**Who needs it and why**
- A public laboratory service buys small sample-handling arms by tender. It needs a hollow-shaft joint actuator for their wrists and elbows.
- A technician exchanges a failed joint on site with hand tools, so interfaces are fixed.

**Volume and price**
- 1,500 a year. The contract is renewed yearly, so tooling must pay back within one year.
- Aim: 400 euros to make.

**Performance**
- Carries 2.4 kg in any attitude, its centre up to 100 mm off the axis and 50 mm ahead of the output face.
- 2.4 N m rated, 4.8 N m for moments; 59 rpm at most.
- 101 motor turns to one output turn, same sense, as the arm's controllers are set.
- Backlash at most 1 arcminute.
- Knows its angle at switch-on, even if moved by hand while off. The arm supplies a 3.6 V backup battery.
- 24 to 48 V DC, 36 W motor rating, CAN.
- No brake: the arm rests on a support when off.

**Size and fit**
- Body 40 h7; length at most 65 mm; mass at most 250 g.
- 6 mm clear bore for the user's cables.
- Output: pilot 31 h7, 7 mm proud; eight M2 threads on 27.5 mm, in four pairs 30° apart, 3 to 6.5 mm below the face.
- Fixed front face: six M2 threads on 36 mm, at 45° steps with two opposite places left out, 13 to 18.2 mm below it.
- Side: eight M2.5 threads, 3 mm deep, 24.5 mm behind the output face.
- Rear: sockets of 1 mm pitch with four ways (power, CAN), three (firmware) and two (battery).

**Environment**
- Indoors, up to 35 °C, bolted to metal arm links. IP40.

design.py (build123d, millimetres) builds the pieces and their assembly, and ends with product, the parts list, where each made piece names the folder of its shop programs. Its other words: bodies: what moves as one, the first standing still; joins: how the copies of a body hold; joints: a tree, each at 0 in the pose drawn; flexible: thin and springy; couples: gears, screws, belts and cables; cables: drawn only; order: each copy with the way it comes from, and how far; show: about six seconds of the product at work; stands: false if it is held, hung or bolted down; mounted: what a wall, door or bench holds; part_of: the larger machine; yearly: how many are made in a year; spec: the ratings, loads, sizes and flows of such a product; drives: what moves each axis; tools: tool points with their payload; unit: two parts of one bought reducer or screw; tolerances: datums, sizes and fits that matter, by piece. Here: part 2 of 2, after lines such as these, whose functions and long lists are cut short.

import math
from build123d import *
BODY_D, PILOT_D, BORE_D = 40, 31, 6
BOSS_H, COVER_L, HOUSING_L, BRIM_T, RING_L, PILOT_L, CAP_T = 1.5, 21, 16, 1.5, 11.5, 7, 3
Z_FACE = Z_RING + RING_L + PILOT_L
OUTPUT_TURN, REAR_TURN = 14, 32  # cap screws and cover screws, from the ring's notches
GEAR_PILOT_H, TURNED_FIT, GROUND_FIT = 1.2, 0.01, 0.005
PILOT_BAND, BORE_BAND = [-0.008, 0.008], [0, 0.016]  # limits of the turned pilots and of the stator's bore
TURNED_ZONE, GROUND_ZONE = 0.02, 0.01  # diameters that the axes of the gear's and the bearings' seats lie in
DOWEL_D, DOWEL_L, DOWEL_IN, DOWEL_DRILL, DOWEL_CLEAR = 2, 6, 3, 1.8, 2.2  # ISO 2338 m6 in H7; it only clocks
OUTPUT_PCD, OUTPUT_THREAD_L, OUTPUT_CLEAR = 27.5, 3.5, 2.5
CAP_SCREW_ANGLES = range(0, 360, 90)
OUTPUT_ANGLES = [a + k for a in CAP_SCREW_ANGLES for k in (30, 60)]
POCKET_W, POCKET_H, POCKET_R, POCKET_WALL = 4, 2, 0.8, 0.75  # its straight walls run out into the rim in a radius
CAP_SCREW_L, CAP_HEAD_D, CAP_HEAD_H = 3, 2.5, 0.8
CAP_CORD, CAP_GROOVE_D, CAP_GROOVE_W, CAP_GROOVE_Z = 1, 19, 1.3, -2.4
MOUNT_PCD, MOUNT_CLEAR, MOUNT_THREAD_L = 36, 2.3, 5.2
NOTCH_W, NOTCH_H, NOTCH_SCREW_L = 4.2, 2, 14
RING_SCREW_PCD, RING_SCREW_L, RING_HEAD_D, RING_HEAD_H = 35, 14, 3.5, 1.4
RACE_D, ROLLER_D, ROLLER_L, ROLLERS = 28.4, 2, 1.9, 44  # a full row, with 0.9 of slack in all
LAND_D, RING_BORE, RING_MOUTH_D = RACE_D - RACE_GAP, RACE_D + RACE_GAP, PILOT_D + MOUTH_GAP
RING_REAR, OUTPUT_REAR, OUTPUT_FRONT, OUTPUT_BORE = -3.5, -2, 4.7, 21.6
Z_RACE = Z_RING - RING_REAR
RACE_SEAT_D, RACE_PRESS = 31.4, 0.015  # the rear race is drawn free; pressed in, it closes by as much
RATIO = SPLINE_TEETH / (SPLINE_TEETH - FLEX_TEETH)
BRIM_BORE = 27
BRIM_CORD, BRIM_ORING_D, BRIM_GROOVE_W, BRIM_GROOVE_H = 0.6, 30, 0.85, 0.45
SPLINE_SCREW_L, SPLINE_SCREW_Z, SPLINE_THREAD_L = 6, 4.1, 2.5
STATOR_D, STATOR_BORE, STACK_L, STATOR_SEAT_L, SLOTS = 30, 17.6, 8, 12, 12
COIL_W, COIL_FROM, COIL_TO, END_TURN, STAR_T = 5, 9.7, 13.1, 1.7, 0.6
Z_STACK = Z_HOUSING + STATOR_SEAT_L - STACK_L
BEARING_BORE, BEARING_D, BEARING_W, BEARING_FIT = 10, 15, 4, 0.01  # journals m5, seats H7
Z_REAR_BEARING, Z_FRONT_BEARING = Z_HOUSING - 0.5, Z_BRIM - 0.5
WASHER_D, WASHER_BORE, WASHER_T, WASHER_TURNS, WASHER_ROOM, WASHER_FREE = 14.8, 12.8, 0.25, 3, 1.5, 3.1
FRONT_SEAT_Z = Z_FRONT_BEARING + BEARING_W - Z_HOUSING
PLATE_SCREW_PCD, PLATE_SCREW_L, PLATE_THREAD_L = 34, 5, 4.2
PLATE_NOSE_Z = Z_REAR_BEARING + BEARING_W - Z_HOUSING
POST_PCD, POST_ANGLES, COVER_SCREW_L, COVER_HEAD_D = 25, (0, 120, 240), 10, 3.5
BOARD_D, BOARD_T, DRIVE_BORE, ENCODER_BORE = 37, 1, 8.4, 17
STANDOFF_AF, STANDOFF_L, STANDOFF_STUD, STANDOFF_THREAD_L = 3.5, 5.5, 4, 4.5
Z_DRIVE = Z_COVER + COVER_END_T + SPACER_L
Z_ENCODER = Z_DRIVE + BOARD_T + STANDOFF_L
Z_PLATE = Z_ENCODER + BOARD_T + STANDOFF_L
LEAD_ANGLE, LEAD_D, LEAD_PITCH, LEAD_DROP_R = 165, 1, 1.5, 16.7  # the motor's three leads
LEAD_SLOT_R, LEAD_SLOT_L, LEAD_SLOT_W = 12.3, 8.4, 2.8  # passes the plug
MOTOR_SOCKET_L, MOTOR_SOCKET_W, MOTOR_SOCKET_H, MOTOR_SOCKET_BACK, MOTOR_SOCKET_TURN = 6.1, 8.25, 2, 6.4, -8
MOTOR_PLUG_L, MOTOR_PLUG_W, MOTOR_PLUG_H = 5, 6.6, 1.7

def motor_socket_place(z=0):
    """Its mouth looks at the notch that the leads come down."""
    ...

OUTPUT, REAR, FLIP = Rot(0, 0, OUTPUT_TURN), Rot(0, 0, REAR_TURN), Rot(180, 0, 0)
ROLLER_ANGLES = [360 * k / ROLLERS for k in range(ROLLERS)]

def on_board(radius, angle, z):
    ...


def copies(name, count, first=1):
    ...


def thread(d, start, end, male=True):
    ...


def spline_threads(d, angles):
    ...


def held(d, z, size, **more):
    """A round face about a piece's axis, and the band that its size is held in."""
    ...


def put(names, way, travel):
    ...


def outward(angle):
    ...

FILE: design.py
def phase_lead(side):
    """From the winding, through the plate's slot and the boards' notches, round into the plug."""
    drop = [(LEAD_SLOT_R, Z_STACK - END_TURN - STAR_T), (LEAD_SLOT_R, Z_PLATE + 0.4), (LEAD_DROP_R, Z_ENCODER + BOARD_T - 0.6), (LEAD_DROP_R, Z_DRIVE + 2.5)]
    plug = REAR * motor_socket_place(Z_DRIVE - MOTOR_PLUG_H / 2) * Pos(MOTOR_SOCKET_L / 2, 0)
    way = [*[(on_board(r, LEAD_ANGLE, z), REAR_WAY) for r, z in drop], (plug, outward(REAR_TURN + LEAD_ANGLE + MOTOR_SOCKET_TURN + 180))]
    return {"d": LEAD_D, "finish": ("red plastic", "yellow plastic", "black plastic")[side],
            "through": [["frame", list((place * Pos(0, side * LEAD_PITCH)).position), heading] for place, heading in way]}


FRONT_WAY, REAR_WAY = [0, 0, 1], [0, 0, -1]
ALUMINIUM, BEARING_STEEL, SILVER, BLACK = "aluminium 6061-T6", "bearing steel 100Cr6", "aluminium", "blackened steel"
GEAR_SET = "strain wave reducer component set, size 8, hat type, 200 and 202 teeth"
STATOR = "frameless motor stator 30 x 17.6 x 8, 12 slots, 48 V 36 W, 0.024 N m/A"
BEARING = "ball bearing 6700 2RS C3, 10 x 15 x 4"
MOTOR_CONNECTOR = "Molex Pico-Lock plug 504051-0301 and socket 504050-0391, 3 ways, 3 A"
CREAM = {"material": "PA6-GF30", "finish": "#e9dcb8 plastic"}  # a high-temperature polyamide that bears reflow

product = {
    "name": "Hollow-shaft robot joint actuator, 40 mm, 101:1",
    "yearly": 1500,
    "pieces": {
        "Output cap": {"folder": "output_cap", "material": ALUMINIUM, "finish": SILVER},
        "Cable tube": {"folder": "cable_tube", "material": ALUMINIUM, "finish": SILVER},
        "Output ring": {"folder": "output_ring", "material": BEARING_STEEL, "finish": "steel"},
        "Outer ring": {"folder": "outer_ring", "material": BEARING_STEEL, "finish": BLACK},
        "Rear race": {"folder": "rear_race", "material": BEARING_STEEL, "finish": "steel"},
        "Motor housing": {"folder": "motor_housing", "material": ALUMINIUM, "finish": SILVER},
        "Motor shaft": {"folder": "motor_shaft", "material": "alloy steel 42CrMo4", "finish": "steel"},
        "Rotor yoke": {"folder": "rotor_yoke", "material": "free-cutting steel 11SMnPb30", "finish": "steel"},
        "Bearing plate": {"folder": "bearing_plate", "material": ALUMINIUM, "finish": SILVER},
        "Encoder hub": {"folder": "encoder_hub", "material": ALUMINIUM, "finish": SILVER},
        "Rear cover": {"folder": "rear_cover", "material": ALUMINIUM, "finish": SILVER},
        "Drive board": {"folder": "drive_board", "material": "FR4", "finish": "black plastic"},
        "Encoder board": {"folder": "encoder_board", "material": "FR4", "finish": "green plastic"},
        "Thermal pad": {"folder": "thermal_pad", "material": "silicone", "finish": "grey rubber"},
        "Flexspline": {"bought": GEAR_SET, "material": "steel", "finish": "steel", "grams": 8.9},
        "Circular spline": {"bought": GEAR_SET, "material": "steel", "finish": "steel", "grams": 22, "threads": spline_threads(2, OUTPUT_ANGLES) + spline_threads(1.6, CAP_SCREW_ANGLES)},
        "Wave bearing": {"bought": GEAR_SET, "material": "steel", "finish": "steel", "grams": 3},
        "Wave race": {"bought": GEAR_SET, "material": "steel", "finish": "steel", "grams": 1.1},
        "Roller": {"bought": "cylindrical bearing roller 2 x 1.9, graded", "material": BEARING_STEEL, "finish": "steel", "grams": 0.05},
        "Lip seal": {"bought": "rotary lip seal 28 x 31 x 2, NBR, made to order", "material": "rubber NBR", "finish": "#3a2418 rubber", "grams": 0.3},
        "Shaft seal": {"bought": "rotary lip seal G 10 x 14 x 3, NBR", "material": "rubber NBR", "finish": "black rubber", "grams": 0.4},
        "Cap O-ring": {"bought": f"ORING {CAP_GROOVE_D}x{CAP_CORD}", "material": "rubber NBR"},
        "Brim O-ring": {"bought": f"ORING {BRIM_ORING_D}x{BRIM_CORD}", "material": "rubber NBR"},
        "Stator core": {"bought": STATOR, "material": "steel", "finish": "dark grey paint", "grams": 15},
        "Stator winding": {"bought": STATOR, "material": "copper", "finish": "copper", "grams": 9},
        "Magnet": {"bought": "frameless motor rotor ring 17 x 14.4 x 8, sintered NdFeB, 14 poles", "material": "steel", "finish": "chrome", "grams": 3.8},
        "Bearing inner ring": {"bought": BEARING, "material": "steel", "finish": "steel", "grams": 0.7},
        "Bearing outer ring": {"bought": BEARING, "material": "steel", "finish": "steel", "grams": 1.2},
        "Wave washer": {"bought": f"bearing preload wave washer 14.8 x 12.8 x 0.25, three turns, free {WASHER_FREE}, 28 N at {WASHER_ROOM}", "material": "spring steel", "finish": BLACK, "grams": 0.26, "flexible": True},
        "Snap ring": {"bought": "snap ring SW 10, 9.5 x 12.1 x 0.8", "material": "spring steel", "finish": BLACK, "grams": 0.25, "flexible": True},
        "Encoder magnet": {"bought": "encoder ring magnet 16 x 12 x 3, sintered NdFeB N35SH, diametral", "material": "steel", "finish": "chrome", "grams": 2},
        "Tube bush": {"bought": "flanged polymer plain bush 7 x 8 x 1.7, flange 12 x 0.5", "material": "acetal (POM)", "finish": "black plastic", "grams": 0.1},
        "Dowel": {"bought": f"ISO2338 {DOWEL_D}x{DOWEL_L}"},
        "Plate pin": {"bought": f"spring pin ISO 8752 {DOWEL_D} x {DOWEL_L}", "material": "spring steel", "finish": BLACK, "grams": 0.1},
        "Lead sleeve": {"bought": "silicone glass sleeving 6 x 0.3", "material": "silicone", "finish": "white rubber", "grams": 0.03},
        "Cap screw": {"bought": "micro pan head screw M1.6x3, head 2.5 x 0.8, cross recess", "material": "steel", "finish": BLACK, "grams": 0.07, "threads": [thread(1.6, 0, -CAP_SCREW_L)]},
        "Ring screw": {"bought": "small pan head screw GB/T 823 M2x14, class 8.8, cross recess", "material": "steel", "finish": BLACK, "grams": 0.37, "threads": [thread(2, 0, -RING_SCREW_L)]},
        "Spline screw": {"bought": f"ISO4762 M1.6x{SPLINE_SCREW_L}", "finish": BLACK},
        "Notch screw": {"bought": f"ISO4762 M2x{NOTCH_SCREW_L}", "finish": BLACK},
        "Plate screw": {"bought": f"ISO4762 M2x{PLATE_SCREW_L}", "finish": BLACK},
        "Cover screw": {"bought": "countersunk micro screw M2x10, head 3.5, cross recess", "material": "stainless steel 304", "finish": "stainless steel", "grams": 0.24, "threads": [thread(2, -1, -COVER_SCREW_L)]},
        "Standoff": {"bought": "hexagon standoff M2 x 5.5, male and female", "material": "brass", "finish": "brass", "grams": 0.5,
                     "threads": [thread(2, 0, STANDOFF_STUD), thread(2, -STANDOFF_L, STANDOFF_THREAD_L - STANDOFF_L, male=False)]},
        "Spacer": {"bought": "solder-on spacer WA-SMST 2.25 x 3.5", "material": "steel", "finish": "zinc steel", "grams": 0.3},
        "Power socket": {"bought": "socket Molex Pico-Clasp 501331-0407, 4 ways, 1 mm pitch, 2 A", "grams": 0.1, **CREAM},
        "Download socket": {"bought": "socket Molex Pico-Clasp 501331-0307, 3 ways, 1 mm pitch, 2 A", "grams": 0.08, **CREAM},
        "Battery socket": {"bought": "socket Molex Pico-Clasp 501331-0207, 2 ways, 1 mm pitch, 2 A", "grams": 0.06, **CREAM},
        "Motor socket": {"bought": MOTOR_CONNECTOR, "material": "PA6", "finish": "black plastic", "grams": 0.12},
        "Motor plug": {"bought": MOTOR_CONNECTOR, "material": "PA6", "finish": "white plastic", "grams": 0.08},
        "Header": {"bought": "pin header 2 x 4, 1.27 mm pitch", "material": "PA6", "finish": "black plastic", "grams": 0.1},
        "Header socket": {"bought": "header socket 2 x 4, 1.27 mm pitch", "material": "PA6", "finish": "black plastic", "grams": 0.15},
    },
    "bodies": {  # the rollers, which go round at half the output's speed, stand with the frame
        "frame": ["Motor housing-1"],
        "output": ["Output ring-1", "Circular spline-1", *copies("Spline screw", 6), "Output cap-1", "Cap O-ring-1", "Shaft seal-1", "Cable tube-1", *copies("Cap screw", 4)],
        "rotor": ["Motor shaft-1", "Wave bearing-1", "Rotor yoke-1", "Magnet-1", *copies("Bearing inner ring", 2), "Snap ring-1", "Encoder hub-1", "Encoder magnet-1"],
    },
    "joins": [  # every thread also takes medium threadlocker, and the circular spline's face flange sealant; they are not listed
        ["Shaft seal-1", "Output cap-1", "press"], ["Cable tube-1", "Output cap-1", "glue"],
        ["Lip seal-1", "Outer ring-1", "press"], ["Rear race-1", "Outer ring-1", "press"],
        ["Dowel-1", "Motor housing-1", "press"],  # a transition fit, shut in by the outer ring
        ["Plate pin-1", "Motor housing-1", "press"], ["Lead sleeve-1", "Bearing plate-1", "glue"],
        ["Stator core-1", "Motor housing-1", "glue"], ["Wave bearing-1", "Motor shaft-1", "press"],
        *[[name, "Motor shaft-1", "press"] for name in copies("Bearing inner ring", 2)],
        # Both ring magnets take an epoxy that is cured at 60 C, so that yoke and hub don't burst them when hot.
        ["Rotor yoke-1", "Motor shaft-1", "glue"], ["Magnet-1", "Rotor yoke-1", "glue"],
        ["Encoder hub-1", "Motor shaft-1", "glue"], ["Encoder magnet-1", "Encoder hub-1", "glue"],
        ["Header-1", "Encoder board-1", "solder"],
        *[[name, "Drive board-1", "solder"] for name in ("Header socket-1", "Power socket-1", "Download socket-1", "Battery socket-1", "Motor socket-1", *copies("Spacer", 3))],
        ["Tube bush-1", "Rear cover-1", "press"], ["Thermal pad-1", "Rear cover-1", "glue"],  # the pad by its own tack
    ],
    "tolerances": {  # the gear set comes with h7 on brim and circular spline, H6 in the brim's bore and h5 on its two pilots
        "Motor housing": {"features": [
            held(BODY_D, HOUSING_L / 2, "h7"), held(BRIM_BORE - TURNED_FIT, HOUSING_L + GEAR_PILOT_H / 2, PILOT_BAND),
            held(STATOR_D, STATOR_SEAT_L / 2, BORE_BAND), held(BEARING_D, FRONT_SEAT_Z - BEARING_W / 2, "H7", position=TURNED_ZONE)]},
        "Bearing plate": {"features": [
            held(STATOR_D - TURNED_FIT, GEAR_PILOT_H / 2, PILOT_BAND), held(BEARING_D, PLATE_NOSE_Z - BEARING_W / 2, "H7", position=TURNED_ZONE)]},
        "Outer ring": {"features": [held(BODY_D, 0, "h7"), held(RACE_SEAT_D, RING_REAR / 2, "JS5")]},
        "Rear race": {"features": [held(RACE_SEAT_D + RACE_PRESS, RING_REAR / 2, "js5"), held(RING_BORE + RACE_PRESS, RING_REAR / 2, "H5")]},
        "Output ring": {"features": [held(OUTPUT_BORE, OUTPUT_FRONT / 2, "H5", position=GROUND_ZONE)]},
        "Output cap": {"features": [held(PILOT_D, (CAP_T - POCKET_H) / 2, "h7")]},
        "Rear cover": {"features": [held(BODY_D, COVER_L / 2, "h7")]},
    },
    "joints": [
        {"name": "output", "type": "hinge", "on": "frame", "moves": "output", "at": [0, 0, Z_RACE], "axis": FRONT_WAY},
        {"name": "rotor", "type": "hinge", "on": "frame", "moves": "rotor", "at": [0, 0, Z_FRONT_BEARING + BEARING_W / 2], "axis": FRONT_WAY},
    ],
    "couples": [{"follows": "rotor", "drive": "output", "ratio": RATIO, "between": ["Wave bearing-1", "Circular spline-1"], "unit": True}],
    # 0.024 N m/A x 101 x 70 % for the gear, and 0.17 A for the drag of the shaft's seals: 2.4 N m at 1.6 A, of the 2 A that the motor
    # bears for long; 4.8 N m at 3 A for moments.
    # 59 rpm takes 13 V a phase, of the 13.9 that a 24 V supply gives.
    "drives": [{"joint": "output", "by": ["Stator core-1", "Magnet-1"], "rated": 2.4, "peak": 4.8, "speed": 354, "brake": False}],
    "tools": [{"on": "Output cap-1", "at": [0, 0, Z_FACE], "payload_kg": 2.4}],
    # Rails:    VM, 24 to 48 V, held by the drive to 1.5 A, from the machine through the power socket (with CAN) and a 2 A fuse;
    #           a suppressor holds surges to 82 V, and bridge, gate driver, converter and capacitors bear 100 V;
    #           6 V, 0.1 A, from the drive board's step-down converter, for the gates; 3.3 V, 0.07 A, from a regulator on that;
    #           VBAT, 3.6 V, 46 uA, from the battery socket through a resistor and two diodes, for the turn counter alone.
    # Motor:    the drive board's bridge of six MOSFETs (100 V, 25 A), through the motor plug (3 A) and the three leads below (PTFE, AWG 24).
    #           Each gate has its own signal, a series resistor and a pull-down: reset, servo-off and any trip open all six, and the motor coasts.
    # Braking:  up to 10 W go back into VM, as on any joint of this size. If the supply takes none and VM passes 52 V, the drive burns
    #           them in the winding (3 A give 14 W); at 55 V a comparator opens the bridge, and the motor's 17 V can't charge VM further.
    # Encoder:  angle sensor and turn counter on the encoder board, to the controller's SPI through the header.
    # There is no brake and no stop input: the machine's stop circuit cuts VM.
    "cables": [phase_lead(side) for side in (-1, 0, 1)],
    "order": [
        {"group": "main bearing", "steps": [
            {"put": ["Output ring-1"]}, *[put(name, outward(a), 4) for name, a in zip(copies("Roller", ROLLERS), ROLLER_ANGLES)],  # grease holds them
            put("Outer ring-1", FRONT_WAY, 12), put("Rear race-1", REAR_WAY, 5), put("Lip seal-1", FRONT_WAY, 7),
            put("Circular spline-1", FRONT_WAY, 6), put(copies("Spline screw", 6), FRONT_WAY, 11)]},
        {"group": "rotor", "steps": [
            {"put": ["Motor shaft-1"]}, put(["Bearing inner ring-1", "Bearing outer ring-1"], REAR_WAY, 28), put("Rotor yoke-1", REAR_WAY, 24),
            put("Magnet-1", REAR_WAY, 21), put(["Bearing inner ring-2", "Bearing outer ring-2"], REAR_WAY, 11), put("Snap ring-1", REAR_WAY, 7)]},
        {"group": "cap", "steps": [{"put": ["Output cap-1"]}, put("Cap O-ring-1", REAR_WAY, 4), put("Shaft seal-1", REAR_WAY, 4), put("Cable tube-1", REAR_WAY, 6)]},
        {"group": "hub", "steps": [{"put": ["Encoder hub-1"]}, put("Encoder magnet-1", REAR_WAY, 4)]},
        {"group": "encoder", "steps": [{"put": ["Encoder board-1"]}, put("Header-1", REAR_WAY, 4)]},
        {"group": "drive", "steps": [
            {"put": ["Drive board-1"]}, put("Header socket-1", FRONT_WAY, 4),
            put(["Power socket-1", "Download socket-1", "Battery socket-1", "Motor socket-1", *copies("Spacer", 3)], REAR_WAY, 4)]},
        {"group": "cover", "steps": [{"put": ["Rear cover-1"]}, put(["Tube bush-1", "Thermal pad-1"], FRONT_WAY, 24)]},
        {"put": ["Motor housing-1"]}, put("Dowel-1", FRONT_WAY, 9), put("Plate pin-1", REAR_WAY, 5),
        put(["Stator core-1", "Stator winding-1"], REAR_WAY, 18), put("@rotor", REAR_WAY, 37), put("Wave washer-1", REAR_WAY, 8),
        put("Bearing plate-1", REAR_WAY, 12), put(copies("Plate screw", 4), REAR_WAY, 12), put("Lead sleeve-1", REAR_WAY, 11),
        put("Brim O-ring-1", FRONT_WAY, 17), put("Flexspline-1", FRONT_WAY, 17), put("Brim O-ring-2", FRONT_WAY, 16),
        put("@main bearing", FRONT_WAY, 17), put(copies("Notch screw", 2), FRONT_WAY, 22),
        # The wave generator enters by the flexspline's mouth, with the shaft's rear end on an anvil; the shaft turns while the ring screws are tightened.
        put(["Wave bearing-1", "Wave race-1"], FRONT_WAY, 9), put(copies("Ring screw", 8), FRONT_WAY, 22),
        # Cap and circular spline lie in one 31.00 ring while the cap screws are tightened.
        put("@cap", FRONT_WAY, 58), put(copies("Cap screw", 4), FRONT_WAY, 7),
        put("@hub", REAR_WAY, 21), put(copies("Standoff", 3), REAR_WAY, 25), put("@encoder", REAR_WAY, 16),
        put(copies("Standoff", 3, first=4), REAR_WAY, 18), put("@drive", REAR_WAY, 13), put("Motor plug-1", outward(REAR_TURN + LEAD_ANGLE + MOTOR_SOCKET_TURN), 11),
        put("@cover", REAR_WAY, 25), put(copies("Cover screw", 3), REAR_WAY, 14),
    ],
    "show": [
        {"move": {"output": 90}, "seconds": 0.8}, {"move": {"output": -90}, "seconds": 1.3},
        {"move": {"output": 360}, "seconds": 2.2, "steady": True}, {"move": {"output": 0}, "seconds": 1.9},
    ],
    "stands": False, "mounted": ["Motor housing-1"], "part_of": "robot arm",
    "spec": {
        "size": [BODY_D, BODY_D, Z_FACE], "grams": 190, "volts": 48, "watts": 36,
        "ip": 40,
        "mates": [["Circular spline-1", f"PCD {OUTPUT_PCD}"], ["Motor housing-1", f"PCD {MOUNT_PCD}"], ["Motor housing-1", "M2.5"]],
        "loads": [{"joint": "output", "newton_metres": 4.8}],
    },
}
